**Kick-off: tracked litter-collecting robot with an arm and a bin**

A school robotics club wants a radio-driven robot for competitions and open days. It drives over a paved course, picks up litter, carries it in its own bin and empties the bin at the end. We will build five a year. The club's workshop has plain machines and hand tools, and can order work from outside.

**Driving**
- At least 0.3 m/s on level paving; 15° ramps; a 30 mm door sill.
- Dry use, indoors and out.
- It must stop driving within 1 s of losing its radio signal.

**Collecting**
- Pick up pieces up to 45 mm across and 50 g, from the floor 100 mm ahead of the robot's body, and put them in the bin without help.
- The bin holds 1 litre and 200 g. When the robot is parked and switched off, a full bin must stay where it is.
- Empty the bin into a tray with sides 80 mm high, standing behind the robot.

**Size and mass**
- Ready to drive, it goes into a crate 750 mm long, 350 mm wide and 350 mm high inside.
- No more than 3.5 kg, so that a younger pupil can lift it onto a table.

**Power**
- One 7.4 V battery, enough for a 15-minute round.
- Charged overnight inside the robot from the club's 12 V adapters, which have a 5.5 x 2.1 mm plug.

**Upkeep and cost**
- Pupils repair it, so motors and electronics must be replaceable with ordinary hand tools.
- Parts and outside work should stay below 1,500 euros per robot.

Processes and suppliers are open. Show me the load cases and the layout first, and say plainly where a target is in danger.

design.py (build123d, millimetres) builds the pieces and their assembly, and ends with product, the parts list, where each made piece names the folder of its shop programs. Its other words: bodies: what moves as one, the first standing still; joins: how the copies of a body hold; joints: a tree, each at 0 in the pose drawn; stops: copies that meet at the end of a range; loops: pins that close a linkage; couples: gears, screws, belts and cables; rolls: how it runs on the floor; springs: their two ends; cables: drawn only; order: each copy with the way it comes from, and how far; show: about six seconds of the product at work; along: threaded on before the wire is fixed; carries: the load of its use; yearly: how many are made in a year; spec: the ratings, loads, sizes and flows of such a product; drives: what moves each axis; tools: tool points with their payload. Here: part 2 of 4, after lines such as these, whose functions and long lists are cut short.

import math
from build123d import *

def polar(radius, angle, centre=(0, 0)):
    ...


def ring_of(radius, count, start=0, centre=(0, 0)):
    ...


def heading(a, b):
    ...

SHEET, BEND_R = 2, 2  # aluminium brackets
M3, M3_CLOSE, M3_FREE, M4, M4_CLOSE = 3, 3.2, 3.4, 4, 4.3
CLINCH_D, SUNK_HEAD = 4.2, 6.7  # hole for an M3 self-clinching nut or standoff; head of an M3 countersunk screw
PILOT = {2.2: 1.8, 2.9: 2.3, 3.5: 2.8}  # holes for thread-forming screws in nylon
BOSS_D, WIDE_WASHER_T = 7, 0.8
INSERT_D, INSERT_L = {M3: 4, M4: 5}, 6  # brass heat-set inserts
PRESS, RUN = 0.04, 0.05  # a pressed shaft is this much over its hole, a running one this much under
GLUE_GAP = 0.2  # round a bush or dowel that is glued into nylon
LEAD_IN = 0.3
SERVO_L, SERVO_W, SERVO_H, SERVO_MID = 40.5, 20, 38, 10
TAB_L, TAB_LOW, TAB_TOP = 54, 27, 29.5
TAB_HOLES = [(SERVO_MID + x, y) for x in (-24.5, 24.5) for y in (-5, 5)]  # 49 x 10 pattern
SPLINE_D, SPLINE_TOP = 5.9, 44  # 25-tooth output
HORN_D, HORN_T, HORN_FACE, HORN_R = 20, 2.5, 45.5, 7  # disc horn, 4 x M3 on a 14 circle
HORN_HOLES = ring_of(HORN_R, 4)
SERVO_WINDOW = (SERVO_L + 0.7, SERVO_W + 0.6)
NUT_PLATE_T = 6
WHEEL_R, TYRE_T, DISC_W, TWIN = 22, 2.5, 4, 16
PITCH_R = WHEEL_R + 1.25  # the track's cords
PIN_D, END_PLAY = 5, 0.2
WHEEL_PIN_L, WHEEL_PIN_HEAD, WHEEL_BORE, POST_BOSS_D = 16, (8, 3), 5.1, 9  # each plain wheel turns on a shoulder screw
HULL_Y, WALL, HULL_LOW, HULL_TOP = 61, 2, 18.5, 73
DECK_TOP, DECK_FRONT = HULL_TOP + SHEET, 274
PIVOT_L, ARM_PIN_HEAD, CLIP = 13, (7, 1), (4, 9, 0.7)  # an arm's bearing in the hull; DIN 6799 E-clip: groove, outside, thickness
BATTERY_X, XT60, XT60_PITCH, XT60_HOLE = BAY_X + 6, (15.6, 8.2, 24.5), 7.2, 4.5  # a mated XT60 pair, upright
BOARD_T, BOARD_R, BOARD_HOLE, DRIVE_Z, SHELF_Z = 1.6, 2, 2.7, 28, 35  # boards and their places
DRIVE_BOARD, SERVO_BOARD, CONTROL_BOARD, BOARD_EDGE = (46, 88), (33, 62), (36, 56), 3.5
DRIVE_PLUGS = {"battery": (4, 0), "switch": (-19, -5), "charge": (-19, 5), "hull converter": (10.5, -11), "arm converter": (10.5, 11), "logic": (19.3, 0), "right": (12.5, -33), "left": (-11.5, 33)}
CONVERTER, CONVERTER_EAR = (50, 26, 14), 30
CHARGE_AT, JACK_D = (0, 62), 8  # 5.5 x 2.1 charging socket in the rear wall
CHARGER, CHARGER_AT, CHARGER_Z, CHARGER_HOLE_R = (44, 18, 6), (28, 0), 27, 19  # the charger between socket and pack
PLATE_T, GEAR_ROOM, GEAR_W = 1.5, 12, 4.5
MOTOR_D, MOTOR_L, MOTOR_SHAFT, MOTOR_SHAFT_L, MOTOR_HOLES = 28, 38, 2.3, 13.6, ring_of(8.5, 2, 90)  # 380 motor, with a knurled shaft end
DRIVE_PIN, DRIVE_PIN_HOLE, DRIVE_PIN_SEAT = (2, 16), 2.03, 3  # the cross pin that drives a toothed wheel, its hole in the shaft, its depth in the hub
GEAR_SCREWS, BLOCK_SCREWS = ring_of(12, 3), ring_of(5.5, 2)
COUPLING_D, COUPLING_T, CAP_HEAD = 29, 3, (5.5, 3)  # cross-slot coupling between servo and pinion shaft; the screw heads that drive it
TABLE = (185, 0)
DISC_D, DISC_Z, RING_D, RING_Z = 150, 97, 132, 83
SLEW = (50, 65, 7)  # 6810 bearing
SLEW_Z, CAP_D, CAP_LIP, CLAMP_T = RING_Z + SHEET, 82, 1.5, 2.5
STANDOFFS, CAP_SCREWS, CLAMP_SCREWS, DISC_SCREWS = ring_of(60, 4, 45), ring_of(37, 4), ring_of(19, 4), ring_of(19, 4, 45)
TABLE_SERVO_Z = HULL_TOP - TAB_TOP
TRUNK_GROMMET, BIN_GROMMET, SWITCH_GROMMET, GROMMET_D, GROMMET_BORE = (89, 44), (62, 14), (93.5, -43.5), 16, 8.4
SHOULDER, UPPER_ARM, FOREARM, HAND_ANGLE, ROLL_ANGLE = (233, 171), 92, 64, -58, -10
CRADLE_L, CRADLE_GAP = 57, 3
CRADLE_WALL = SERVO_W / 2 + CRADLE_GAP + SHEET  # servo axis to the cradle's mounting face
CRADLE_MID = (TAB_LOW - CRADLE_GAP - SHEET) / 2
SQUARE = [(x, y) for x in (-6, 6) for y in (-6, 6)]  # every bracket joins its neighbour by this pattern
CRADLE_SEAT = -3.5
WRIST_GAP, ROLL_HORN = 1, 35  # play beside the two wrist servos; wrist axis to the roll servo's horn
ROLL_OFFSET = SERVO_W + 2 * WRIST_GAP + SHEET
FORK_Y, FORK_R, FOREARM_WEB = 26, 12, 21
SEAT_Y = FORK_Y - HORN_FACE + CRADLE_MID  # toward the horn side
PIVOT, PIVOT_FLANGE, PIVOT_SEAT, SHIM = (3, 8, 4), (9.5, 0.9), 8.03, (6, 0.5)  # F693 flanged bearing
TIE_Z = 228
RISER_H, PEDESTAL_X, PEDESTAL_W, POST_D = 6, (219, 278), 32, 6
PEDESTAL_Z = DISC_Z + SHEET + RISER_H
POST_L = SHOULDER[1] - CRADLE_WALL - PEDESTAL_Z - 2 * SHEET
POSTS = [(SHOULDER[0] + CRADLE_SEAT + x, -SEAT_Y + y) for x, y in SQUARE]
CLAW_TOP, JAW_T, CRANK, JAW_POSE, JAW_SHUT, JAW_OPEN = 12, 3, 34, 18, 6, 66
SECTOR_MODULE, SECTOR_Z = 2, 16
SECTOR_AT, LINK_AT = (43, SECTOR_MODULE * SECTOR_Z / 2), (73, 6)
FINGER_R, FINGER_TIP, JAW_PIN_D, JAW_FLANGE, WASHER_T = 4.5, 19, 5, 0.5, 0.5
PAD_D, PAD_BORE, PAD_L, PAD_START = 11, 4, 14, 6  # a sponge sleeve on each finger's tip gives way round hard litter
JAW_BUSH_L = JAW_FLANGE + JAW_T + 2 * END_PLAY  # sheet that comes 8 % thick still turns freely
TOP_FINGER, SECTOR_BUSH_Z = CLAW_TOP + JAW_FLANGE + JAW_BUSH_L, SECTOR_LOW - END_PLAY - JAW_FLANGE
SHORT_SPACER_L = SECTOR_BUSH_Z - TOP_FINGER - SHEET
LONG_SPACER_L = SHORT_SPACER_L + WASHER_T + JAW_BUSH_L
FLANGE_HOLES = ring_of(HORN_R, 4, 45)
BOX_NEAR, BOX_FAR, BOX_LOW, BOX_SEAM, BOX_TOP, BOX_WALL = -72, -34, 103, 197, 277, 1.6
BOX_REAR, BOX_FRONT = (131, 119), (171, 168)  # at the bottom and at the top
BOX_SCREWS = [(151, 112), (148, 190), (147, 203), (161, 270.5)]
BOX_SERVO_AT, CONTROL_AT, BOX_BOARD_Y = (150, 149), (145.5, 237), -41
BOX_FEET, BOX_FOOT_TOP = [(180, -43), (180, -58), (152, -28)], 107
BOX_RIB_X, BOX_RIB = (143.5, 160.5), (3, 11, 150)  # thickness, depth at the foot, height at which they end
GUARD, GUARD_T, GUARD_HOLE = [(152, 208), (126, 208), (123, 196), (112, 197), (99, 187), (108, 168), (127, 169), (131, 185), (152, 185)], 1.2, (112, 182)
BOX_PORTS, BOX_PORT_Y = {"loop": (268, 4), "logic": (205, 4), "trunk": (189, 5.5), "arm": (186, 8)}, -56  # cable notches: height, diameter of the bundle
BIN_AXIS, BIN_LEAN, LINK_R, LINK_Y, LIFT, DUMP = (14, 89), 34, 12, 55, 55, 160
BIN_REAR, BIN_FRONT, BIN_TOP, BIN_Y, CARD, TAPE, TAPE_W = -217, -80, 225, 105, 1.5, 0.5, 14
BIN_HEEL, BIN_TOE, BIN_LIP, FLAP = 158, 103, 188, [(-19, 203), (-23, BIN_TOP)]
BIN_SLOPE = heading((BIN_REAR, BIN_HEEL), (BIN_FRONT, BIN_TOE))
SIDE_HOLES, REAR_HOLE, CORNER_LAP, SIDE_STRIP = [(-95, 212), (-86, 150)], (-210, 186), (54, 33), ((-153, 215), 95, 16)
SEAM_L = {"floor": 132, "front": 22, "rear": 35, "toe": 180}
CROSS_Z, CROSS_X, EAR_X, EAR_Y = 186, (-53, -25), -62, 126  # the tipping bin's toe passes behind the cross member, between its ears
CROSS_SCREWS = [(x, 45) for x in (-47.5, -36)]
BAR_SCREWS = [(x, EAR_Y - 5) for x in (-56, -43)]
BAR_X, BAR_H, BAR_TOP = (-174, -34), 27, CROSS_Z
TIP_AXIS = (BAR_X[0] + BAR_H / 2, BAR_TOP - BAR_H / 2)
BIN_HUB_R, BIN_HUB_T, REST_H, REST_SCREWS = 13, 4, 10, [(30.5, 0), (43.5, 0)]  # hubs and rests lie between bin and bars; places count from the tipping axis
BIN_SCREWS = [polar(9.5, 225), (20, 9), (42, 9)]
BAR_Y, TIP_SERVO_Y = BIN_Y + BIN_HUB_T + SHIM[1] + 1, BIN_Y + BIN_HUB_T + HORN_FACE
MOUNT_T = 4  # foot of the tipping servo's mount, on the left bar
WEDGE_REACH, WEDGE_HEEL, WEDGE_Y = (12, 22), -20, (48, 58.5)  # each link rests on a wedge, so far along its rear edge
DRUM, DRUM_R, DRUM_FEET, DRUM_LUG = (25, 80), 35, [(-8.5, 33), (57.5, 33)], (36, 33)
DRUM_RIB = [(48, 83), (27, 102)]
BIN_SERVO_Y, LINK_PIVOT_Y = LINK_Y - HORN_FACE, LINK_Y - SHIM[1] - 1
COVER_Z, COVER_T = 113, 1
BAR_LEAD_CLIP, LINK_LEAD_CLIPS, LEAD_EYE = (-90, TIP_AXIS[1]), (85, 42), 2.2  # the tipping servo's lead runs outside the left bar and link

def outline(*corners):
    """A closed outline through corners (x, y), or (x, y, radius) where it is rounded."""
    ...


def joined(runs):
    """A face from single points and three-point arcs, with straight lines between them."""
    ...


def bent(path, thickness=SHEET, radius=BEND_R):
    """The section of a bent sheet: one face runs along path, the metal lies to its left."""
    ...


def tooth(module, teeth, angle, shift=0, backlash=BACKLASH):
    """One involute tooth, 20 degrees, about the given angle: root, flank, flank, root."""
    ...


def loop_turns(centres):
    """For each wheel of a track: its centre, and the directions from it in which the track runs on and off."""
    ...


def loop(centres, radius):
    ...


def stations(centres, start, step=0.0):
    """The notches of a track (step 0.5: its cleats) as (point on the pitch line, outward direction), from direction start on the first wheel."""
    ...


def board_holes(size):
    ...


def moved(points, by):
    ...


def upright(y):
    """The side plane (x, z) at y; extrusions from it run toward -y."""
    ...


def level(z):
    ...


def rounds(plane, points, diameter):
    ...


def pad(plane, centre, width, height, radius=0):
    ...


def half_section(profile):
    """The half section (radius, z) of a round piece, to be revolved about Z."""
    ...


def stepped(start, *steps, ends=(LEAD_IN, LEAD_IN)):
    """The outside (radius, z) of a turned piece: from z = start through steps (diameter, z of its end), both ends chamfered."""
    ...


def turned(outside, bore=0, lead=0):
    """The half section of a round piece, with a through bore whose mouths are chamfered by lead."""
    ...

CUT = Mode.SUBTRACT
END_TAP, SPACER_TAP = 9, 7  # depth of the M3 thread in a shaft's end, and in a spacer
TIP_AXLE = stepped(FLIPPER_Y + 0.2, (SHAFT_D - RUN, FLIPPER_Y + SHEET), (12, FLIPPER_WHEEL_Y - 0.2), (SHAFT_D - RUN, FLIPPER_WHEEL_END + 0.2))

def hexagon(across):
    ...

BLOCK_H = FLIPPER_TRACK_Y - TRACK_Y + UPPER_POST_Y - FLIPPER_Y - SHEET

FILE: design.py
def make_wheel_block():
    with BuildPart() as block:
        extrude(loop(BLOCK_SCREWS, 4.5), BLOCK_H - 0.5)
        extrude(rounds(Plane.XY, [(0, 0)], POST_BOSS_D - 1), BLOCK_H)
        extrude(rounds(level(BLOCK_H), [(0, 0)], INSERT_D[M4]), -INSERT_L - 1.5, mode=CUT)
        extrude(rounds(Plane.XY, BLOCK_SCREWS, PILOT[2.9]), BLOCK_H, mode=CUT)
    return block.part


def make_tip_axle():
    with BuildPart() as axle:
        revolve(turned(TIP_AXLE), Axis.Z)
        extrude(rounds(level(TIP_AXLE[0][1]), [(0, 0)], M3), END_TAP, mode=CUT)
        extrude(rounds(level(TIP_AXLE[-1][1]), [(0, 0)], M3), -END_TAP, mode=CUT)
    return axle.part


# ---- Turntable: round pieces about their own axis, except the disc; the hub and cap at their true heights

HUB_FLOAT, HUB_FLOOR, HUB_PIN_D, SLEW_TOP = 0.8, 3, CAP_HEAD[0] + 0.1, SLEW_Z + SLEW[2]
HUB_FLOOR_Z = TABLE_SERVO_Z + HORN_FACE + HUB_FLOAT
HUB_HOLES, HUB_HOLE_D = ring_of(19.5, 8, 22.5), 6.5  # save weight
CAP_OUTSIDE = stepped(SLEW_Z, (CAP_D, SLEW_TOP + CAP_LIP))
CAP_INSIDE = [(SLEW[1] / 2 + LEAD_IN, SLEW_Z), *stepped(SLEW_Z + LEAD_IN, (SLEW[1], SLEW_TOP), (SLEW[1] - 4, SLEW_TOP + CAP_LIP), ends=(0, 0))]
HUB_OUTSIDE = stepped(SLEW_Z, (SLEW[0], SLEW_TOP), (SLEW[0] + 4, DISC_Z), ends=(0.5, LEAD_IN))
HUB_INSIDE = [((HORN_D + RUN) / 2 + 0.5, SLEW_Z), *stepped(SLEW_Z + 0.5, (HORN_D + RUN, HUB_FLOOR_Z), (6.5, HUB_FLOOR_Z + HUB_FLOOR), (28, DISC_Z), ends=(0, 0))]  # its recess centres the horn


def make_bearing_ring():
    with BuildPart() as ring:
        revolve(turned([(RING_D / 2, 0), (RING_D / 2, SHEET)], SLEW[1] - 4), Axis.Z)
        extrude(rounds(Plane.XY, STANDOFFS + CAP_SCREWS, M3_FREE), SHEET, mode=CUT)
        extrude(rounds(Plane.XY, [p for a in (-22, 0, 22) for p in ring_of(52, 4, a)], 16), SHEET, mode=CUT)
    return ring.part


def make_bearing_cap():
    with BuildPart() as cap:
        revolve(half_section([*CAP_OUTSIDE, *CAP_INSIDE[::-1]]), Axis.Z)
        extrude(rounds(level(SLEW_Z), CAP_SCREWS, M3), SLEW[2] + CAP_LIP, mode=CUT)
    return cap.part


def make_turntable_hub():
    """The bearing alone sets its height: it stands clear of the horn, and slides on the four screw heads by which that drives it."""
    with BuildPart() as hub:
        revolve(half_section([*HUB_OUTSIDE, *HUB_INSIDE[::-1]]), Axis.Z)
        extrude(rounds(level(HUB_FLOOR_Z), HORN_HOLES, HUB_PIN_D), HUB_FLOOR, mode=CUT)
        extrude(rounds(level(SLEW_Z), HUB_HOLES, HUB_HOLE_D), DISC_Z - SLEW_Z, mode=CUT)
        extrude(rounds(level(SLEW_Z), CLAMP_SCREWS, M3), END_TAP, mode=CUT)
        extrude(rounds(level(DISC_Z), DISC_SCREWS, M3), -END_TAP, mode=CUT)
    return hub.part


def make_clamp_ring():
    with BuildPart() as ring:
        revolve(turned([(SLEW[0] / 2 + 2, 0), (SLEW[0] / 2 + 2, CLAMP_T)], 25), Axis.Z)
        with Locations(*CLAMP_SCREWS):
            with Locations(Rot(180, 0, 0)):
                CounterSinkHole(M3_FREE / 2, SUNK_HEAD / 2, counter_sink_angle=90)
    return ring.part


def make_turntable_disc():
    with BuildPart() as disc:
        extrude(rounds(Plane.XY, [TABLE], DISC_D), SHEET)
        extrude(rounds(Plane.XY, moved(DISC_SCREWS, TABLE) + POSTS, M3_FREE), SHEET, mode=CUT)
        extrude(rounds(Plane.XY, BOX_FEET, CLINCH_D), SHEET, mode=CUT)
    return disc.part


# ---- Arm

POST = stepped(0, (POST_D, POST_L))


def make_riser():
    with BuildPart() as riser:
        extrude(pad(Plane.XY, (PEDESTAL_X[0] + 17, -SEAT_Y), 36, PEDESTAL_W, 3), RISER_H)
        extrude(rounds(Plane.XY, POSTS, M3_FREE), RISER_H, mode=CUT)
    return riser.part


def make_pedestal():
    (rear, front), top = PEDESTAL_X, SHOULDER[1] - CRADLE_WALL
    with BuildPart() as pedestal:
        extrude(upright(-SEAT_Y) * bent([(rear, PEDESTAL_Z), (front, PEDESTAL_Z), (front, top), (rear, top)]), PEDESTAL_W / 2, both=True)
        extrude(rounds(level(PEDESTAL_Z), POSTS, M3_FREE), top - PEDESTAL_Z, mode=CUT)
        extrude(rounds(Plane.YZ.offset(front), [(-SEAT_Y, (PEDESTAL_Z + top) / 2 + z) for z in (-9, 9)], 12), -SHEET, mode=CUT)
    return pedestal.part


def make_pedestal_post():
    with BuildPart() as post:
        revolve(turned(POST), Axis.Z)
        extrude(rounds(Plane.XY, [(0, 0)], M3), END_TAP, mode=CUT)
        extrude(rounds(level(POST_L), [(0, 0)], M3), -END_TAP, mode=CUT)
    return post.part


def cradle(wall_holes):
    """Holds a servo by its tabs, in the servo's coordinates: back with the pivot's nut, mounting wall, two ears."""
    back, wall = -CRADLE_GAP - SHEET, upright(-CRADLE_WALL)
    with BuildPart() as bracket:
        extrude(Plane.YZ.offset(SERVO_MID) * bent([(SERVO_W / 2, TAB_LOW), (-CRADLE_WALL, TAB_LOW), (-CRADLE_WALL, back), (8, back)]), CRADLE_L / 2, both=True)
        extrude(pad(Plane.XZ, (SERVO_MID, TAB_LOW), SERVO_WINDOW[0], 9), CRADLE_WALL, both=True, mode=CUT)
        extrude(rounds(level(TAB_LOW), TAB_HOLES, M4_CLOSE), -SHEET, mode=CUT)
        extrude(rounds(level(back), [(0, 0)], CLINCH_D), SHEET, mode=CUT)
        extrude(rounds(level(back), [(14, 0), (28, 0)], 8), SHEET, mode=CUT)
        extrude(rounds(wall, moved(SQUARE, (CRADLE_SEAT, CRADLE_MID)), wall_holes), -SHEET, mode=CUT)
        extrude(rounds(wall, [(14, CRADLE_MID), (28, CRADLE_MID)], 10), -SHEET, mode=CUT)
    return bracket.part


def make_nut_plate():
    """Takes both screws of one servo tab, where a spanner has no room."""
    holes = [(0, y) for _, y in TAB_HOLES[:2]]
    with BuildPart() as plate:
        extrude(loop(holes, M4), NUT_PLATE_T)
        extrude(rounds(Plane.XY, holes, M4), NUT_PLATE_T, mode=CUT)
    return plate.part


def make_shoulder_cradle():
    return cradle(M3_FREE)


def make_elbow_cradle():
    return cradle(CLINCH_D)


def make_wrist_bracket():
    """One plate between two crossed servos, in the pitch servo's coordinates: back and ears bent down for that one, ears bent up for the roll servo."""
    low, start, end = SERVO_W / 2 + WRIST_GAP, SERVO_MID - CRADLE_L / 2, SERVO_MID + CRADLE_L / 2
    top, ear, back, bend = low + SHEET, (CRADLE_L - SERVO_WINDOW[0]) / 2, -CRADLE_GAP - SHEET, BEND_R + SHEET
    tabs, centre = ROLL_HORN - HORN_FACE + TAB_LOW, HORN_FACE - FORK_Y  # the roll servo's seat and axis
    near, far, root, edge, heel = centre - start, centre - end, tabs - bend - 0.5, TAB_LOW - bend - 0.5, back + bend + 0.5
    stem, tip = tabs + BEND_R + 0.5, ROLL_OFFSET + SERVO_W / 2
    with BuildPart() as bracket:
        extrude(upright(top) * outline((start, heel), (6.5, heel), (6.5, far, 2), (root, far), (root, heel, 2), (end, heel, 2), (end, edge), (end - ear - SHEET, edge),
                                       (end - ear - SHEET, near, 2), (stem, near), (stem, edge, 2), (start, edge)), SHEET)
        extrude(Plane.YZ.offset(start) * bent([(-6, back), (top, back), (top, heel + 1)]), 5 - start, (1, 0, 0))
        for x in (start, end - ear):
            extrude(Plane.YZ.offset(x) * bent([(top, edge - 1), (top, TAB_LOW), (-SERVO_W / 2, TAB_LOW)]), ear, (1, 0, 0))
        extrude(level(far) * bent([(root - 1, low), (tabs, low), (tabs, tip)]), ear)
        extrude(level(near - ear) * bent([(tabs - SHEET, tip), (tabs - SHEET, low), (stem + 1, low)]), ear)
        extrude(rounds(level(TAB_LOW), TAB_HOLES, M4_CLOSE), -SHEET, mode=CUT)
        extrude(rounds(Plane.YZ.offset(tabs), [(ROLL_OFFSET + y, centre - x) for x, y in TAB_HOLES], M4_CLOSE), -SHEET, mode=CUT)
        extrude(rounds(level(back), [(0, 0)], CLINCH_D), SHEET, mode=CUT)
    return bracket.part


def make_u_bracket():
    """Half of the upper arm: the joint's axis is z, the horn's cheek lies at +z, the web at +x. Each half has two nuts, for the other's screws."""
    web, outer = UPPER_ARM / 2, FORK_Y + SHEET
    with BuildPart() as bracket:
        extrude(Plane.XZ * bent([(-FORK_R, -outer), (web, -outer), (web, outer), (-FORK_R, outer)]), FORK_R, both=True)
        extrude(loop([(0, 0), (UPPER_ARM, 0)], FORK_R), outer, both=True, mode=Mode.INTERSECT)
        extrude(rounds(Plane.XY, [(0, 0)], PIVOT_SEAT), outer, both=True, mode=CUT)
        extrude(rounds(Plane.XY, [(26, 0)], 7), outer, both=True, mode=CUT)
        extrude(rounds(level(FORK_Y), HORN_HOLES, M3_CLOSE), SHEET, mode=CUT)
        extrude(rounds(Plane.YZ.offset(web), SQUARE, M3_FREE), -SHEET, mode=CUT)
        extrude(rounds(Plane.YZ.offset(web), SQUARE[::3], CLINCH_D), -SHEET, mode=CUT)
    return bracket.part


def make_forearm():
    """A fork round the wrist (the origin), whose tab lies on the elbow's cradle; the far cheek is slim, to let the hand rise."""
    web, outer, slim = FOREARM_WEB - FOREARM, FORK_Y + SHEET, 7.5
    holes = moved(SQUARE, (-FOREARM - CRADLE_SEAT, SEAT_Y))
    with BuildPart() as fork:
        extrude(Plane.XZ * bent([(FORK_R, outer), (web, outer), (web, -outer), (FORK_R, -outer)]), FORK_R, both=True)
        extrude(loop([(-FOREARM, 0), (0, 0)], FORK_R), outer, both=True, mode=Mode.INTERSECT)
        waist = joined([[(web + 9, FORK_R)], [(web + 17, slim)], [(0, slim), (slim, 0), (0, -slim)], [(web + 17, -slim)], [(web + 9, -FORK_R)], [(20, -FORK_R)], [(20, FORK_R)]])
        extrude(level(-outer) * waist, SHEET, mode=CUT)
        extrude(level(SEAT_Y) * bent([(web + SHEET, 0), (web + SHEET, CRADLE_WALL + SHEET), (holes[0][0] - 5, CRADLE_WALL + SHEET)]), 14, both=True)
        extrude(rounds(Plane.XY, [(0, 0)], PIVOT_SEAT), outer, both=True, mode=CUT)
        extrude(rounds(level(FORK_Y), HORN_HOLES, M3_CLOSE), SHEET, mode=CUT)
        extrude(rounds(upright(CRADLE_WALL + SHEET), holes, M3_FREE), SHEET, mode=CUT)
    return fork.part


# ---- Claw

JAW_BUSH = stepped(0, (JAW_PIN_D + 2.5, JAW_FLANGE), (JAW_PIN_D - RUN, JAW_BUSH_L), ends=(0, 0.2))
LONG_SPACER, SHORT_SPACER = stepped(0, (POST_D, LONG_SPACER_L)), stepped(0, (POST_D, SHORT_SPACER_L))
SECTOR_POST = stepped(0, (POST_D + 1, SECTOR_BUSH_Z - CLAW_TOP))
CLAW_TAB_HOLES = [(SECTOR_AT[0] - x, y - SECTOR_AT[1]) for x, y in TAB_HOLES]
FINGER_PIN = (LINK_AT[0] - SECTOR_AT[0], LINK_AT[1] - SECTOR_AT[1])
PAD_Y = PAD_D / 2 - SECTOR_AT[1] - polar(CRANK, JAW_SHUT)[1] - 0.25  # shut, the pads press on each other


def make_claw_plate():
    """The flange at x = 0 bolts to the roll servo's horn; the jaw servo hangs under the plate on the -y side."""
    low, neck, wide, end = CLAW_TOP - SHEET, 10, -SECTOR_AT[1] - 14, LINK_AT[0] + 5
    plan = outline((0, -neck), (4.5, -neck), (4.5, wide, 2), (62, wide, 2), (64, -11, 2), (end, -11, 4), (end, 11, 4), (58, 11, 4),
                   (SECTOR_AT[0] + 5, SECTOR_AT[1] + 6, 5), (SECTOR_AT[0] - 5, SECTOR_AT[1] + 6, 5), (14, neck, 6), (0, neck))
    with BuildPart() as plate:
        extrude(Plane.XZ * bent([(end, CLAW_TOP), (0, CLAW_TOP), (0, -neck)]), 40, both=True)
        extrude(plan, 20, both=True, mode=Mode.INTERSECT)
        extrude(Plane.YZ * joined([[(neck, 0), (0, -neck), (-neck, 0)], [(-neck, -20)], [(neck, -20)]]), SHEET, mode=CUT)
        extrude(rounds(Plane.YZ, FLANGE_HOLES, M3_CLOSE), SHEET, mode=CUT)
        extrude(rounds(Plane.YZ, [(0, 0)], 6.4), SHEET, mode=CUT)
        extrude(pad(level(low), (SECTOR_AT[0] - SERVO_MID, -SECTOR_AT[1]), *SERVO_WINDOW, 1), SHEET, mode=CUT)
        extrude(rounds(level(low), CLAW_TAB_HOLES, M4_CLOSE), SHEET, mode=CUT)
        extrude(rounds(level(low), [SECTOR_AT, LINK_AT, (LINK_AT[0], -LINK_AT[1])], M3_CLOSE), SHEET, mode=CUT)
    return plate.part


def sector(first):
    """A crank along +x with six teeth on its +y side, the first at the given angle."""
    step, root = 360 / SECTOR_Z, SECTOR_MODULE * (SECTOR_Z / 2 - 1.25)
    teeth = [run for k in range(6) for run in tooth(SECTOR_MODULE, SECTOR_Z, first + k * step, backlash=0.25)]
    end = heading((0, 0), teeth[-1][0]) % 360
    return joined([[(CRANK, -FINGER_R), (CRANK + FINGER_R, 0), (CRANK, FINGER_R)], [polar(root, 30), polar(root, 45), teeth[0][0]], *teeth,
                   [polar(root, end), polar(root, 270), polar(root, 330)]])


def make_drive_sector():
    with BuildPart() as crank:
        extrude(sector(67.5), JAW_T)
        extrude(rounds(Plane.XY, HORN_HOLES, M3_CLOSE), JAW_T, mode=CUT)
        extrude(rounds(Plane.XY, [(0, 0)], 6.4), JAW_T, mode=CUT)
        extrude(rounds(Plane.XY, [(CRANK, 0)], JAW_PIN_D), JAW_T, mode=CUT)
    return crank.part


def make_idle_sector():
    with BuildPart() as crank:
        extrude(sector(67.5 + 180 / SECTOR_Z), JAW_T)
        extrude(rounds(Plane.XY, [(0, 0), (CRANK, 0)], JAW_PIN_D), JAW_T, mode=CUT)
    return crank.part


def make_jaw_link():
    with BuildPart() as link:
        extrude(loop([(0, 0), (CRANK, 0)], FINGER_R + 0.5), JAW_T)
        extrude(rounds(Plane.XY, [(0, 0), (CRANK, 0)], JAW_PIN_D), JAW_T, mode=CUT)
    return link.part


def make_finger():
    """One layer of the finger on the +y side, from its pin on the crank; the serrated prong carries a pad."""
    (x, y), way = FINGER_PIN, heading((0, 0), FINGER_PIN)
    face, back = PAD_Y - PAD_BORE / 2, PAD_Y + PAD_BORE / 2
    serration = [[(x + FINGER_TIP - 2 * k, face + 0.6 * (1 - k % 2))] for k in range(8)][::-1]
    with BuildPart() as finger:
        extrude(joined([[polar(FINGER_R, way + a) for a in (90, 180, 270)], [polar(FINGER_R, way - 90, (x - 6, y + 2))], [(x, face)], *serration,
                        [(x + FINGER_TIP, back)], [(x + PAD_START - 0.5, back)], [polar(FINGER_R, a, FINGER_PIN) for a in (10, 40, way + 90)]]), SHEET)
        extrude(rounds(Plane.XY, [(0, 0), FINGER_PIN], M3_CLOSE), SHEET, mode=CUT)
    return finger.part


def make_finger_pad():
    return tube(PAD_BORE, PAD_D, PAD_L)


def make_jaw_bush():
    with BuildPart() as bush:
        revolve(turned(JAW_BUSH, 3.1), Axis.Z)
    return bush.part


def make_long_spacer():
    with BuildPart() as spacer:
        revolve(turned(LONG_SPACER, M3_CLOSE), Axis.Z)
    return spacer.part


def make_short_spacer():
    with BuildPart() as spacer:
        revolve(turned(SHORT_SPACER, M3_CLOSE), Axis.Z)
    return spacer.part


def make_sector_post():
    with BuildPart() as post:
        revolve(turned(SECTOR_POST, M3_CLOSE), Axis.Z)
    return post.part


# ---- White control box: a back with the foot and the boards, a lower cover and a hood

BOX_BACK_Y = BOX_FAR - 3.5
BOX_BOARD_SCREWS = moved(board_holes(SERVO_BOARD), BOX_SERVO_AT) + moved(board_holes(CONTROL_BOARD), CONTROL_AT)


def box_edge(edge, z):
    return edge[0] + (edge[1] - edge[0]) * (z - BOX_LOW) / (BOX_TOP - BOX_LOW)


def box_outline(low, high, inset=0, radii=(0, 0)):
    return outline((box_edge(BOX_REAR, low) + inset, low, radii[0]), (box_edge(BOX_FRONT, low) - inset, low, radii[0]),
                   (box_edge(BOX_FRONT, high) - inset, high, radii[1]), (box_edge(BOX_REAR, high) + inset, high, radii[1]))


def make_box_back():
    table, foot = DISC_Z + SHEET, BOX_FRONT[0] + 0.5
    with BuildPart() as back:
        extrude(upright(BOX_FAR) * box_outline(BOX_LOW, BOX_TOP, 0, (2, 2)), BOX_FAR - BOX_BACK_Y)
        extrude(level(table) * outline((142, BOX_FAR), (142, -54, 3), (foot, -66), (188, -66, 2), (188, BOX_FAR, 2)), BOX_LOW - 0.3 - table)
        extrude(pad(level(table), (157, (BOX_FAR + BOX_BACK_Y) / 2), 30, BOX_FAR - BOX_BACK_Y), 28)
        extrude(level(table) * outline((foot, BOX_FAR), (foot, -66), (188, -66, 2), (188, BOX_FAR, 2)), 28)
        extrude(pad(level(table), (BOX_FEET[2][0], BOX_FAR + 5), 16, 12), BOX_FOOT_TOP - table)
        thick, deep, end = BOX_RIB
        for x in BOX_RIB_X:
            extrude(Plane.YZ.offset(x) * outline((BOX_FAR, table), (BOX_FAR + deep, table), (BOX_FAR + deep, BOX_FOOT_TOP + 5), (BOX_FAR + 1.5, end), (BOX_FAR, end)), thick / 2, both=True)
        extrude(pad(level(BOX_FOOT_TOP), (180, -50), 12, 27, 2), 28, mode=CUT)
        extrude(rounds(level(table), BOX_FEET, M3_FREE), BOX_FOOT_TOP - table, mode=CUT)
        extrude(rounds(upright(BOX_BACK_Y), BOX_BOARD_SCREWS, 5.5), BOX_BACK_Y - BOX_BOARD_Y)
        extrude(rounds(upright(BOX_BOARD_Y), BOX_BOARD_SCREWS, PILOT[2.2]), -6, mode=CUT)
        extrude(rounds(upright(BOX_FAR), BOX_SCREWS, M3_FREE), BOX_FAR - BOX_BACK_Y, mode=CUT)
    return back.part


def box_shell(low, high, screws, ports):
    """A cover that is closed at the box's bottom or top and open at the seam; ports: (side, name) of its cable notches."""
    closed = (low == BOX_LOW, high == BOX_TOP)
    depth = BOX_BACK_Y - BOX_NEAR
    with BuildPart() as shell:
        extrude(upright(BOX_BACK_Y) * box_outline(low, high, 0, (2 * closed[0], 2 * closed[1])), depth)
        fillet(shell.edges().group_by(Axis.Y)[0].filter_by(lambda e: abs(e.center().Z - BOX_SEAM) > 1), 1.2)
        extrude(upright(BOX_BACK_Y) * box_outline(low + (BOX_WALL if closed[0] else -1), high - (BOX_WALL if closed[1] else -1), BOX_WALL), depth - BOX_WALL, mode=CUT)
        extrude(rounds(upright(BOX_BACK_Y), screws, 6.5), depth - 1)
        extrude(rounds(upright(BOX_BACK_Y), screws, PILOT[2.9]), 10, mode=CUT)
        for edge, name in ports:
            z, bundle = BOX_PORTS[name]
            extrude(Plane.YZ.offset(box_edge(edge, z)) * loop([(BOX_PORT_Y, z), (BOX_FAR, z)], bundle / 2 + 0.5), 3, both=True, mode=CUT)
    return shell.part


def make_box_cover():
    near = upright(BOX_NEAR)
    with BuildPart() as cover:
        add(box_shell(BOX_LOW, BOX_SEAM, BOX_SCREWS[:2], [(BOX_REAR, "trunk"), (BOX_FRONT, "arm")]))
        extrude(pad(near, (146, BOX_SEAM - 1), 33, 5, 1), -BOX_WALL, mode=CUT)  # vent along the seam
        extrude(rounds(near, [(165, 149), (135, 116), (130, 179)], 4), -BOX_WALL, mode=CUT)
    return cover.part


def make_box_hood():
    near = upright(BOX_NEAR)
    with BuildPart() as hood:
        add(box_shell(BOX_SEAM + 0.3, BOX_TOP, BOX_SCREWS[2:], [(BOX_REAR, "loop"), (BOX_REAR, "logic")]))
        extrude(pad(near, (128, 242), 6, 16, 1), -BOX_WALL, mode=CUT)  # window for the buzzer and the lamp
        extrude(pad(near, (157, 252), 13, 36, 2) - pad(near, (157, 252), 11, 34, 1), -0.5, mode=CUT)
    return hood.part


def make_cable_guard():
    """Under two of the box's screws; keeps the hanging leads out of the arm's way."""
    with BuildPart() as guard:
        extrude(outline(*[(*corner, 2) for corner in GUARD]), GUARD_T)
        extrude(rounds(Plane.XY, BOX_SCREWS[1:3], M3_FREE), GUARD_T, mode=CUT)
        extrude(rounds(Plane.XY, [GUARD_HOLE], 5), GUARD_T, mode=CUT)
    return guard.part


# ---- Bin and its linkage, at their true places; s is -1 on the right and 1 on the left

DRUM_Y = (BIN_SERVO_Y + TAB_TOP, LINK_Y - HORN_T)


def bin_drum(s):
    """The round cheek at the foot of a link, with the wedge on which that link rests. The left one holds the lift servo, the right one a plain pivot."""
    inner, outer, out = upright(s * DRUM_Y[0]), upright(s * DRUM_Y[1]), (0, s, 0)
    width = DRUM_Y[1] - DRUM_Y[0]
    (rear, y), (front, _) = DRUM_FEET
    low, high = (polar(reach, 90 + BIN_LEAN, polar(LINK_R, 180 + BIN_LEAN, BIN_AXIS)) for reach in WEDGE_REACH)
    with BuildPart() as drum:
        extrude(rounds(inner, [DRUM], 2 * DRUM_R), width, out)
        extrude(pad(inner, (DRUM[0], DECK_TOP - DRUM_R), 3 * DRUM_R, 2 * DRUM_R), width, out, mode=CUT)
        if s > 0:
            extrude(pad(inner, (BIN_AXIS[0] + SERVO_MID, BIN_AXIS[1]), *SERVO_WINDOW, 0.5), width - WALL, out, mode=CUT)
            extrude(pad(inner, (19, 105), 20, 7, 3), width - WALL, out, mode=CUT)
            extrude(rounds(outer, [BIN_AXIS], HORN_D + 1), -WALL, out, mode=CUT)
            extrude(rounds(inner, moved(TAB_HOLES, BIN_AXIS), PILOT[3.5]), 10, out, mode=CUT)
        else:  # hollow, with a pillar for the pivot's insert
            extrude(rounds(inner, [DRUM], 2 * (DRUM_R - 3)) - pad(inner, (DRUM[0], DECK_TOP + 3 - DRUM_R), 3 * DRUM_R, 2 * DRUM_R), width - WALL, out, mode=CUT)
            extrude(inner * loop([(BIN_AXIS[0], DECK_TOP + 5), BIN_AXIS], POST_BOSS_D / 2), LINK_PIVOT_Y - DRUM_Y[0], out)
            extrude(rounds(upright(s * LINK_PIVOT_Y), [BIN_AXIS], INSERT_D[M3]), -INSERT_L - 1.5, out, mode=CUT)
        extrude(pad(level(DECK_TOP), ((rear + front) / 2, s * (y + 1.5)), front - rear + 9, 12, 2), 3)
        extrude(pad(level(COVER_Z), (DRUM_LUG[0], s * (DRUM_LUG[1] + 2.5)), 9, 13, 2), -10)
        extrude(upright(s * WEDGE_Y[0]) * outline((WEDGE_HEEL, DECK_TOP), (low[0], DECK_TOP), low, high, (*polar(4, 180 + BIN_LEAN, high), 2)), WEDGE_Y[1] - WEDGE_Y[0], out)
        extrude(outer * loop(DRUM_RIB, 1.2), 1, out)
        extrude(rounds(level(DECK_TOP), [(x, s * y) for x, y in DRUM_FEET], M3_FREE), 3, mode=CUT)
        extrude(rounds(level(COVER_Z), [(DRUM_LUG[0], s * DRUM_LUG[1])], PILOT[2.9]), -10, mode=CUT)
    return drum.part


def make_right_bin_drum():
    return bin_drum(-1)


def make_left_bin_drum():
    return bin_drum(1)


def make_servo_cover():
    with BuildPart() as cover:
        extrude(Plane.XZ * bent([(22, COVER_Z), (51, COVER_Z), polar(18, -56, (51, COVER_Z))], COVER_T, COVER_T), DRUM_Y[0] - 0.5, both=True)
        extrude(rounds(level(COVER_Z), [(DRUM_LUG[0], s * DRUM_LUG[1]) for s in (-1, 1)], M3_FREE), COVER_T, mode=CUT)
    return cover.part

def bin_link(s):
    """The left one is screwed to the lift servo's horn, the right one turns on a flanged bearing."""
    lean, knee, rear = math.radians(BIN_LEAN), CROSS_Z - 11, CROSS_X[0]
    half, face, out = LINK_R / math.cos(lean), upright(s * LINK_Y), (0, s, 0)
    front, heel = BIN_AXIS[0] + half - (knee - BIN_AXIS[1]) * math.tan(lean), BIN_AXIS[1] + (BIN_AXIS[0] - half - rear) / math.tan(lean)
    side = joined([[polar(LINK_R, BIN_LEAN + a, BIN_AXIS) for a in (180, 270, 360)], [(front, knee)], [(front, CROSS_Z)], [(rear, CROSS_Z)], [(rear, heel)]])
    path = [(s * (LINK_Y + SHEET), HULL_TOP), (s * (LINK_Y + SHEET), CROSS_Z), (s * (CROSS_SCREWS[0][1] - 6), CROSS_Z)][::s]
    with BuildPart() as link:
        extrude(Plane.YZ * bent(path), 80, both=True)
        extrude(Plane.XZ * side, BIN_Y, both=True, mode=Mode.INTERSECT)
        extrude(rounds(face, [BIN_AXIS], 6.4 if s > 0 else PIVOT_SEAT), SHEET, out, mode=CUT)
        if s > 0:
            extrude(rounds(face, moved(HORN_HOLES, BIN_AXIS), M3_CLOSE), SHEET, out, mode=CUT)
        extrude(rounds(level(CROSS_Z), [(x, s * y) for x, y in CROSS_SCREWS], M3_FREE), -SHEET, mode=CUT)
    return link.part


def make_right_bin_link():
    return bin_link(-1)


def make_left_bin_link():
    return bin_link(1)


def make_cross_member():
    (rear, front), top = CROSS_X, CROSS_Z + SHEET
    half = [(front + 1, BIN_Y), (front - 6.5, BIN_Y, 1), (BAR_X[1], EAR_Y, 2), (EAR_X, EAR_Y, 2), (EAR_X, BIN_Y + 3, 1), (rear, BIN_Y + 3, 1)]
    with BuildPart() as member:
        extrude(Plane.XZ * bent([(front, top - 10), (front, top), (EAR_X - 1, top)]), EAR_Y + 1, both=True)
        extrude(outline(*half, *[(x, -y, *radius) for x, y, *radius in half[::-1]]), top + 1, mode=Mode.INTERSECT)
        extrude(rounds(level(CROSS_Z), [(x, s * y) for x, y in CROSS_SCREWS + BAR_SCREWS for s in (-1, 1)], M3_FREE), SHEET, mode=CUT)
    return member.part


def bin_bar(s):
    """The right one's round end is the seat of the bin's bearing; the tipping servo's horn passes through the left one's."""
    (rear, front), low, radius = BAR_X, BAR_TOP - BAR_H, BAR_H / 2
    side = joined([[(rear + radius, BAR_TOP), (rear, low + radius), (rear + radius, low)], [(BIN_FRONT, low)], [(front, BAR_TOP - 15)], [(front, BAR_TOP)]])
    path = [(s * EAR_Y, BAR_TOP), (s * BAR_Y, BAR_TOP), (s * BAR_Y, low)][::s]
    face, out = upright(s * BAR_Y), (0, s, 0)
    with BuildPart() as bar:
        extrude(Plane.YZ.offset(EAR_X) * bent(path), front - EAR_X, (1, 0, 0))
        extrude(pad(face, ((rear + EAR_X) / 2, low + radius), EAR_X - rear, BAR_H), SHEET, out)
        extrude(Plane.XZ * side, 2 * BIN_Y, both=True, mode=Mode.INTERSECT)
        extrude(face * loop([(EAR_X - 1, BAR_TOP - 4.5), (EAR_X - 1, BAR_TOP + 1)], 1), SHEET, out, mode=CUT)  # bend relief
        extrude(rounds(face, [TIP_AXIS], HORN_D + 1.5 if s > 0 else PIVOT_SEAT), SHEET, out, mode=CUT)
        extrude(rounds(face, moved(REST_SCREWS, TIP_AXIS), M3_FREE), SHEET, out, mode=CUT)
        extrude(rounds(level(BAR_TOP), [(x, s * y) for x, y in BAR_SCREWS], M3_FREE), -SHEET, mode=CUT)
    return bar.part


def make_right_bin_bar():
    return bin_bar(-1)


def make_left_bin_bar():
    return bin_bar(1)


def make_bin_rest():
    """Screwed to a bar's inner face; a hub's arm lies on it while the bin is carried."""
    with BuildPart() as rest:
        extrude(loop(REST_SCREWS, REST_H / 2), BIN_HUB_T)
        extrude(rounds(Plane.XY, REST_SCREWS, M3), BIN_HUB_T, mode=CUT)
    return rest.part


def bin_hub():
    """Screwed to a side of the bin, about the tipping axis."""
    radius, under, end = BIN_HUB_R, REST_H / 2, BIN_SCREWS[-1][0] + 5
    with BuildPart() as hub:
        extrude(rounds(Plane.XY, [(0, 0)], 2 * radius), BIN_HUB_T)
        extrude(outline((0, under), (end, under, 2), (end, radius, 2), (0, radius)), BIN_HUB_T)
        extrude(rounds(Plane.XY, BIN_SCREWS, M3), BIN_HUB_T, mode=CUT)
    return hub.part


def make_idle_hub():
    with BuildPart() as hub:
        add(bin_hub())
        extrude(rounds(Plane.XY, [(0, 0)], M3), BIN_HUB_T, mode=CUT)
    return hub.part


def make_drive_hub():
    with BuildPart() as hub:
        add(bin_hub())
        extrude(rounds(Plane.XY, [(0, 0)], 6), BIN_HUB_T, mode=CUT)
        with Locations(*[(x, y, BIN_HUB_T) for x, y in HORN_HOLES]):
            CounterSinkHole(M3_FREE / 2, SUNK_HEAD / 2, counter_sink_angle=90)
    return hub.part


def make_tip_servo_mount():
    """Grips the left bar's edges and stands on its outer face, at z = 0; the servo's case points rearward from the tipping axis."""
    height, foot = TIP_SERVO_Y - TAB_TOP - BAR_Y - SHEET, REST_SCREWS[-1][0] + 6
    with BuildPart() as mount:
        extrude(pad(Plane.XY, (-SERVO_MID, 0), TAB_L + 4, BAR_H, 3), height)
        extrude(pad(level(-SHEET), (foot / 2, 0), foot, BAR_H + 2 * WALL, 1), SHEET + MOUNT_T)
        extrude(pad(Plane.XY, (0, 0), 3 * foot, BAR_H + GLUE_GAP), -SHEET, mode=CUT)
        extrude(pad(Plane.XY, (-SERVO_MID, 0), *SERVO_WINDOW, 0.5), height, mode=CUT)
        extrude(rounds(level(height), [(-x, y) for x, y in TAB_HOLES], PILOT[3.5]), -10, mode=CUT)
        extrude(rounds(Plane.XY, REST_SCREWS, M3_FREE), MOUNT_T, mode=CUT)
    return mount.part


def make_bin_trough():
    with BuildPart() as trough:
        extrude(Plane.XZ * bent([(BIN_REAR, BIN_TOP), (BIN_REAR, BIN_HEEL), (BIN_FRONT, BIN_TOE), (BIN_FRONT, BIN_LIP)], CARD, CARD), BIN_Y - CARD, both=True)
    return trough.part


def make_bin_side():
    rear, front = BIN_REAR + TAPE, BIN_FRONT - TAPE  # the seam strips' bend passes outside the panel's edge
    with BuildPart() as panel:
        extrude(outline((rear, BIN_TOP), (rear, BIN_HEEL + 0.35, 2.5), (front, BIN_TOE + 0.75, 2.5), (front, BIN_TOP)), CARD)
        extrude(rounds(Plane.XY, [*moved(BIN_SCREWS, TIP_AXIS), REAR_HOLE], M3_FREE), CARD, mode=CUT)
        extrude(rounds(Plane.XY, SIDE_HOLES, 4), CARD, mode=CUT)
    return panel.part


def make_corner_lap():
    """The folded-back corner on the right side."""
    front, (length, height) = BIN_FRONT - TAPE, CORNER_LAP
    with BuildPart() as lap:
        extrude(outline((front, BIN_TOP), (front - length, BIN_TOP, 0.5), (front, BIN_TOP - height, 0.5)), TAPE)
        extrude(rounds(Plane.XY, SIDE_HOLES[:1], 4), TAPE, mode=CUT)
    return lap.part


def make_bin_flap():
    """Lengthens the left side toward the arm, and guides litter in."""
    with BuildPart() as flap:
        extrude(outline((BIN_FRONT - TAPE, BIN_TOP), (BIN_FRONT - TAPE, BIN_LIP + 0.5), *[(*corner, 1) for corner in FLAP]), CARD)
    return flap.part


def make_flap_strip():
    with BuildPart() as strip:
        extrude(pad(Plane.XY, (BIN_FRONT, BIN_TOP - 16), 22, 32), TAPE)
    return strip.part


def make_side_strip():
    """Stiffens the left side's rim."""
    with BuildPart() as strip:
        extrude(pad(Plane.XY, *SIDE_STRIP), TAPE)
    return strip.part


def make_toe_strip():
    """Guards the fold at the bin's lowest edge."""
    toe = (BIN_FRONT, BIN_TOE)
    with BuildPart() as strip:
        extrude(Plane.XZ * bent([polar(TAPE_W + 2, 90, toe), toe, polar(TAPE_W + 2, BIN_SLOPE + 180, toe)], TAPE, 2 * CARD), SEAM_L["toe"] / 2, both=True)
    return strip.part


def seam_strip(length):
    """A gummed angle strip over the edge along z between two faces that look toward -x and -y."""
    with BuildPart() as strip:
        extrude(bent([(-TAPE, TAPE_W), (-TAPE, -TAPE), (TAPE_W, -TAPE)], TAPE, TAPE), length / 2, both=True)
    return strip.part


def make_floor_strip():
    return seam_strip(SEAM_L["floor"])


def make_front_strip():
    return seam_strip(SEAM_L["front"])


def make_rear_strip():
    return seam_strip(SEAM_L["rear"])


# ---- Circuit boards

def board(size, pins=()):
    with BuildPart() as blank:
        extrude(pad(Plane.XY, (0, 0), *size, BOARD_R), BOARD_T)
        extrude(rounds(Plane.XY, board_holes(size), BOARD_HOLE), BOARD_T, mode=CUT)
        if pins:
            extrude(rounds(Plane.XY, pins, XT60_HOLE), BOARD_T, mode=CUT)
    return blank.part


def make_drive_board():
    return board(DRIVE_BOARD, ring_of(XT60_PITCH / 2, 2, 0, DRIVE_PLUGS["battery"]))


def make_servo_board():
    return board(SERVO_BOARD)


def make_control_board():
    return board(CONTROL_BOARD)


# ---- Bought units

def make_servo_case():
    with BuildPart() as case:
        extrude(pad(Plane.XY, (SERVO_MID, 0), SERVO_L, SERVO_W, 1.5), SERVO_H - 2)
        extrude(pad(level(TAB_LOW), (SERVO_MID, 0), TAB_L, SERVO_W - 2, 1.5), TAB_TOP - TAB_LOW)
        extrude(level(SERVO_H - 2) * loop([(0, 0), (14, 0)], 9), 2)
        extrude(rounds(level(SERVO_H), [(0, 0)], 13), 2)
        for z in (6, 23):  # seams between bottom, middle and gear case
            extrude(pad(level(z), (SERVO_MID, 0), SERVO_L + 2, SERVO_W + 2) - pad(level(z), (SERVO_MID, 0), SERVO_L - 0.6, SERVO_W - 0.6, 1.2), 0.5, mode=CUT)
        extrude(rounds(level(TAB_LOW), TAB_HOLES, 4.5), TAB_TOP - TAB_LOW, mode=CUT)
        extrude(rounds(level(SERVO_H - 2), [(0, 0)], SPLINE_D + 0.1), 4, mode=CUT)
        extrude(rounds(Plane.XY, [(SERVO_MID + x, y) for x in (-17.5, 17.5) for y in (-7.3, 7.3)], 3.4), 1, mode=CUT)
    return case.part


def make_servo_output():
    with BuildPart() as spline:
        extrude(rounds(level(SERVO_H - 1.9), [(0, 0)], SPLINE_D), SPLINE_TOP - SERVO_H + 1.9)
        extrude(rounds(level(SPLINE_TOP), [(0, 0)], M3), -6, mode=CUT)
    return spline.part


def make_horn():
    with BuildPart() as horn:
        revolve(turned(stepped(SERVO_H + 2.5, (9, HORN_FACE - HORN_T), (HORN_D, HORN_FACE)), M3_CLOSE), Axis.Z)
        extrude(rounds(level(SPLINE_TOP), [(0, 0)], SPLINE_D), -4, mode=CUT)
        extrude(rounds(level(HORN_FACE), HORN_HOLES, M3), -HORN_T, mode=CUT)
    return horn.part


def make_motor():
    with BuildPart() as can:
        revolve(turned([(5, -MOTOR_L - 2), (5, -MOTOR_L), (MOTOR_D / 2, -MOTOR_L, 1), (MOTOR_D / 2, 0, 1.5), (5, 0), (5, PLATE_T)]), Axis.Z)
        for x in (-10, 10):
            extrude(pad(level(-MOTOR_L), (x, 0), 0.6, 3), -3.5)
        extrude(rounds(Plane.XY, MOTOR_HOLES, 2.5), -5, mode=CUT)
        extrude(rounds(level(PLATE_T), [(0, 0)], MOTOR_SHAFT + 0.1), -12, mode=CUT)
    return can.part


def make_motor_shaft():
    with BuildPart() as shaft:
        extrude(rounds(level(-10), [(0, 0)], MOTOR_SHAFT), 10 + MOTOR_SHAFT_L)
    return shaft.part


def bearing_ring(bore, outside, width, flange=None):
    with BuildPart() as ring:
        steps = [(outside, width - flange[1]), (flange[0], width)] if flange else [(outside, width)]
        revolve(turned(stepped(0, *steps, ends=(0.15, 0.15)), bore), Axis.Z)
    return ring.part


def block(size, radius):
    with BuildPart() as unit:
        Box(*size, align=(Align.CENTER, Align.CENTER, Align.MIN))
        fillet(unit.edges(), radius)
    return unit.part


def make_converter():
    with BuildPart() as unit:
        extrude(pad(Plane.XY, (0, 0), *CONVERTER[:2], 2), CONVERTER[2])
        extrude(loop(ring_of(CONVERTER_EAR, 2), 4), BOARD_T)
        extrude(rounds(Plane.XY, ring_of(CONVERTER_EAR, 2), 2.7), BOARD_T, mode=CUT)
        extrude([pad(level(CONVERTER[2]), (0, y), CONVERTER[0], 2) for y in range(-8, 9, 4)], -4, mode=CUT)
    return unit.part


def make_charger():
    length, width, height = CHARGER
    with BuildPart() as unit:
        extrude(pad(Plane.XY, (0, 0), length, width, 2), BOARD_T)
        extrude(pad(Plane.XY, (0, 0), 2 * CHARGER_HOLE_R - 8, width - 2, 1), height)
        extrude(rounds(Plane.XY, ring_of(CHARGER_HOLE_R, 2), BOARD_HOLE), BOARD_T, mode=CUT)
    return unit.part


def make_switch():
    with BuildPart() as switch:
        extrude(pad(Plane.XY, (0, 0), 19, 12.7), -11)
        extrude(pad(Plane.XY, (0, 0), 21, 15), 2)
        extrude(Plane.XZ * outline((-10.1, -WALL), (-9.4, -9), (9.4, -9), (10.1, -WALL)), 3, both=True)  # spring catches
        extrude(Plane.XZ * outline((-8.3, 2), (8.3, 2), (8.3, 5.1), (0, 3.1), (-8.3, 3.1)), 5, both=True)
        extrude([pad(level(-11), (x, 0), 0.8, 4.8) for x in (-3.5, 3.5)], -6.1)
    return switch.part


def make_cable_tie():
    """Round the upper arm's near cheek and the four leads that run up it."""
    x, y = SHOULDER[0], -FORK_Y
    band = lambda t: outline((x - FORK_R - t, y + t, t), (x - FORK_R - t, y - 11 - t, 3 + t), (x + 2, y - 18 - t, 5 + t), (x + FORK_R + t, y - 9 - t, 3 + t), (x + FORK_R + t, y + t, t))
    with BuildPart() as tie:
        extrude(level(TIE_Z) * (band(1) - band(0)), 2.5)
        extrude(pad(level(TIE_Z - 1), (x + FORK_R + 2, y - 4), 3.5, 4.5), 4.5)
    return tie.part


def relief_tie(bundle):
    """Drawn tight round a bundle of leads behind its port, so that a pull ends there and not at the plugs."""
    with BuildPart() as tie:
        revolve(turned([(bundle / 2 + 1, -1.25), (bundle / 2 + 1, 1.25)], bundle), Axis.Z)
        extrude(pad(level(-2.25), (bundle / 2 + 2.2, 0), 4, 4.5), 4.5)
    return tie.part


def make_cable_clip():
    """Stuck on at z = 0; the lead runs along x."""
    with BuildPart() as clip:
        extrude(pad(Plane.XY, (0, 0), 10, 10, 1), 1)
        extrude(pad(Plane.YZ, (0, LEAD_EYE), 4, 4, 1), 2, both=True)
        extrude(rounds(Plane.YZ, [(0, LEAD_EYE)], 1.8), 2, both=True, mode=CUT)
    return clip.part


def make_grommet():
    with BuildPart() as ring:
        revolve(turned(stepped(-1.5, (GROMMET_D + 4, 0), (GROMMET_D, SHEET), (GROMMET_D + 4, SHEET + 1.5), ends=(0.7, 0.7)), GROMMET_BORE), Axis.Z)
        extrude(rounds(level(-1.5), [(0, 0)], GROMMET_D - 3), SHEET + 2, mode=CUT)
    return ring.part


def make_charging_socket():
    with BuildPart() as socket:
        revolve(turned(stepped(-13, (6.5, -8), (JACK_D, 0), (10, 2), ends=(0, 0))), Axis.Z)
        extrude(rounds(level(2), [(0, 0)], 5.7) - rounds(level(2), [(0, 0)], 2), -9, mode=CUT)
    return socket.part


# ---- Standard parts

BUTTON_HEADS = {2.5: (4.7, 1.4, 1.5), 3: (5.7, 1.65, 2), 4: (7.6, 2.2, 2.5)}  # ISO 7380: head, height, key


def button_screw(d, length):
    head, height, key = BUTTON_HEADS[d]
    with BuildPart() as screw:
        revolve(Plane.XZ * joined([[(0, -length)], [(0.38 * d, -length)], [(d / 2, 0.12 * d - length)], [(d / 2, 0)], [(head / 2, 0)],
                                   [(head / 2, 0.15 * height), (0.385 * head, 0.66 * height), (0.22 * head, height)], [(0, height)]]), Axis.Z)
        extrude(level(height) * hexagon(key), -0.6 * height, mode=CUT)
    return screw.part


def cap_screw(d, length):
    with BuildPart() as screw:
        revolve(turned(stepped(-length, (d, 0), CAP_HEAD, ends=(0.12 * d, 0.1 * d))), Axis.Z)
        extrude(level(d) * hexagon(2.5), -0.55 * d, mode=CUT)
    return screw.part


def make_wheel_pin():
    """A shoulder screw; its shoulder seats at z = 0."""
    head, height = WHEEL_PIN_HEAD
    with BuildPart() as screw:
        revolve(turned(stepped(0.5 - INSERT_L, (M4, 0), (PIN_D, WHEEL_PIN_L), (head, WHEEL_PIN_L + height))), Axis.Z)
        extrude(level(WHEEL_PIN_L + height) * hexagon(2.5), -2, mode=CUT)
    return screw.part


def tapping_screw(d, length):
    head, height = 1.9 * d, 0.83 * d
    with BuildPart() as screw:
        revolve(half_section([(0, -length), (0.1 * d, -length), (d / 2, 0.8 * d - length), (d / 2, 0), (head / 2, 0), (head / 2, 0.55 * height), (0.33 * head, height), (0, height)]), Axis.Z)
        for size in ((d, 0.25 * d), (0.25 * d, d)):
            extrude(pad(level(height), (0, 0), *size), -0.5 * height, mode=CUT)
    return screw.part


def countersunk_screw(d, length):
    with BuildPart() as screw:
        revolve(half_section([(0, -length), (0.4 * d, -length), (d / 2, 0.1 * d - length), (d / 2, (d - SUNK_HEAD) / 2), (SUNK_HEAD / 2, 0), (0, 0)]), Axis.Z)
        extrude(hexagon(2), -1.1, mode=CUT)
    return screw.part


def make_lock_nut():
    with BuildPart() as hexnut:
        extrude(hexagon(5.5), 2.4)
        revolve(turned([(2.6, 2.4), (2.2, 4)]), Axis.Z)
        extrude(rounds(Plane.XY, [(0, 0)], M3), 4, mode=CUT)
    return hexnut.part


def make_socket_nut():
    with BuildPart() as hexnut:
        extrude(hexagon(13), 4)
        extrude(rounds(Plane.XY, [(0, 0)], JACK_D), 4, mode=CUT)
    return hexnut.part


def make_e_clip():
    groove, outside, thickness = CLIP
    with BuildPart() as clip:
        revolve(turned([(outside / 2, 0), (outside / 2, thickness)], groove), Axis.Z)
        extrude(pad(Plane.XY, (outside / 2, 0), outside, 0.85 * groove), thickness, mode=CUT)
    return clip.part


def insert(d):
    with BuildPart() as sleeve:
        revolve(turned(stepped(-INSERT_L, (INSERT_D[d], 0), ends=(0, 0)), d), Axis.Z)
    return sleeve.part


def make_clinch_nut():
    with BuildPart() as clinch:
        revolve(turned(stepped(-0.9, (CLINCH_D, 0), (6.3, 1.5), ends=(0, 0)), M3), Axis.Z)
    return clinch.part


def tube(bore, outside, length, edge=0):
    with BuildPart() as sleeve:
        revolve(turned(stepped(0, (outside, length), ends=(edge, edge)), bore), Axis.Z)
    return sleeve.part


# ---- Layout: where each copy sits, on which body, and how it goes in

places, bodies, joins, order = {}, {"hull": []}, [], []
joints, couples, drives, stops, springs, loops = [], [], [], [], [], []
UP, DOWN, AHEAD, BEHIND = (0, 0, 1), (0, 0, -1), (1, 0, 0), (-1, 0, 0)
SIDES = {"right": -1, "left": 1}
FLIP = Rot(180, 0, 0)


def numbers(vector):
    return [round(v, 3) for v in vector]


def point(place, x=0, y=0, z=0):
    return numbers((place * Pos(x, y, z)).position)


def axis(place, x=0, y=0, z=1):
    return numbers((place * Pos(x, y, z)).position - place.position)


def outward(s, at, y, turn=0):
    """A place at (x, z) on side s, y from the centre plane, whose z points outward; turn lifts its x toward +z."""
    return Pos(at[0], s * y, at[1]) * Rot(-90 * s, 0, 0) * Rot(0, 0, -s * turn)


def inward(s, at, y, turn=0):
    return outward(-s, at, -y, turn)


def flat_on_side(s, y, thickness, at=(0, 0), turn=0):
    """A plate that is drawn in (x, z), lying from y outward on side s."""
    return outward(-1, at, y if s < 0 else -y - thickness, turn)


def copy_of(piece, body, place):
    places.setdefault(piece, []).append(place)
    bodies.setdefault(body, []).append(f"{piece}-{len(places[piece])}")
    return bodies[body][-1]


def put(steps, copies, way, travel):
    steps.append({"put": copies, "from": list(way), "travel": travel} if steps else {"put": copies})


def fit(steps, piece, body, place, way=None, travel=40):
    """Adds one copy in a step of its own; it comes in along way, or else along its own z."""
    name = copy_of(piece, body, place)
    put(steps, [name], way or axis(place), travel)
    return name


def fit_all(steps, piece, body, face, points, z=0, travel=20, under=False):
    """Adds like copies at points (x, y) of face, at its height z, in one step; under turns them over."""
    spots = [face * Pos(x, y, z) * (FLIP if under else Pos()) for x, y in points]
    names = [copy_of(piece, body, spot) for spot in spots]
    put(steps, names, axis(spots[0]), travel)
    return names


def fit_group(steps, name, inner, way, travel=60):
    steps.append({"group": name, "steps": inner})
    steps.append({"put": ["@" + name], "from": list(way), "travel": travel} if len(steps) > 1 else {"put": ["@" + name]})


def join(a, b, how):
    joins.append([a, b, how])
    return a


def hinge(name, on, place, way, span=None, moves=None):
    joints.append({"name": name, "type": "hinge", "on": on, "moves": moves or name, "at": point(place), "axis": list(way), **({"range": list(span)} if span else {})})


def meshing(centre, teeth, other, other_teeth, other_turn):
    """The turn at which a gear meshes with another that stands at other_turn."""
    line = heading(other, centre)
    return line + 180 + (180 - other_teeth * (other_turn - line)) / teeth


def in_notches(centres, start, centre):
    """The turn at which a toothed wheel's teeth lie in its track's notches."""
    on, off = next(turn[1:] for turn in loop_turns(centres) if turn[0] == centre)
    return heading(centre, min((p for p, _ in stations(centres, start)), key=lambda p: math.dist(p, polar(PITCH_R, (on + off) / 2, centre))))


# Rated and peak torque of a servo, N m
TORQUE = {"Servo": (1.1, 2), "Light servo": (0.6, 1.1)}


def fit_servo(steps, kind, place, case_body, horn_body, way, travel=50):
    case, spline = copy_of(f"{kind} case", case_body, place), copy_of(f"{kind} output", horn_body, place)
    put(steps, [case, spline], way, travel)
    return [case, spline]


def servo_drive(joint, kind, servo, speed, gain=1):
    rated, peak = TORQUE[kind]
    drives.append({"joint": joint, "by": servo, "rated": round(gain * rated, 1), "peak": round(gain * peak, 1), "speed": speed})


def bolt_tabs(steps, place, body, hanging=False, opening=1, holes=TAB_HOLES):
    """Two nut plates, and the screws through a servo's tabs and the sheet.
    The sheet lies on the tabs if the servo is hanging; else under them, and the plates come in from the bracket's opening, toward +y or -y."""
    head, seat = (TAB_LOW, TAB_TOP + SHEET) if hanging else (TAB_TOP, TAB_LOW - SHEET - NUT_PLATE_T)
    plates = [copy_of("Nut plate", body, place * Pos(x, 0, seat)) for x, _ in TAB_HOLES[::2]]
    put(steps, plates, axis(place) if hanging else axis(place, 0, opening, 0), 30)
    fit_all(steps, "Screw M4x10", body, place, holes, head, 30, under=hanging)


def clinch(steps, sheet, body, face, points, z=0, under=False):
    for name in fit_all(steps, "Clinch nut", body, face, points, z, 6, under):
        join(name, sheet, "press")


def fit_horn(steps, place, body, servo):
    join(fit(steps, "Servo horn", body, place), servo[1], "press")  # a 25-tooth spline, held by the centre screw


def bolt_to_horn(steps, place, body, thickness, length=6):
    fit_all(steps, f"Screw M3x{length}", body, place, HORN_HOLES, HORN_FACE + thickness)
    fit(steps, "Screw M3x6", body, place * Pos(0, 0, HORN_FACE), travel=20)


def fit_insert(steps, d, seat, body, place):
    join(fit(steps, f"Insert M{d}", body, place, travel=10), seat, "press")  # set with heat


def fit_wheel(steps, name, on, place, way):
    """A road wheel with its tyres, and the shoulder screw on which it turns, greased."""
    inner = []
    wheel = fit(inner, "Road wheel", name, place)
    join(fit(inner, "Tyre", name, place, axis(place, z=-1), 15), wheel, "glue")
    tyre = join(fit(inner, "Tyre", name, place * Pos(0, 0, TWIN), travel=15), wheel, "glue")
    fit_group(steps, name, inner, way)
    fit(steps, "Wheel pin", on, place * Pos(0, 0, -END_PLAY))
    hinge(name, on, place, (0, 1, 0))
    return tyre


def fit_track(name, belt, wheels, way):
    """Both toothed wheels are laid into the track and slide onto their shafts with it. The take-up is slack meanwhile,
    so the runs hang loose and their rib passes the plain wheels; the track is never stretched."""
    fit_group(order, name, [{"put": wheels}, {"put": [belt], "in_place": "wound"}], way, 80)


def end_screw(steps, body, place):
    fit(steps, "Wide washer", body, place, travel=15)
    fit(steps, "Screw M3x8", body, place * Pos(0, 0, WIDE_WASHER_T), travel=20)


def fit_drive_pin(body, wheel):
    """The cross pin for the toothed wheel that will stand at wheel; grease holds it until that is on."""
    fit(order, "Drive pin", body, wheel * Pos(0, -DRIVE_PIN[1] / 2, DRIVE_PIN_SEAT) * Rot(-90, 0, 0), travel=DRIVE_PIN[1])
    return wheel
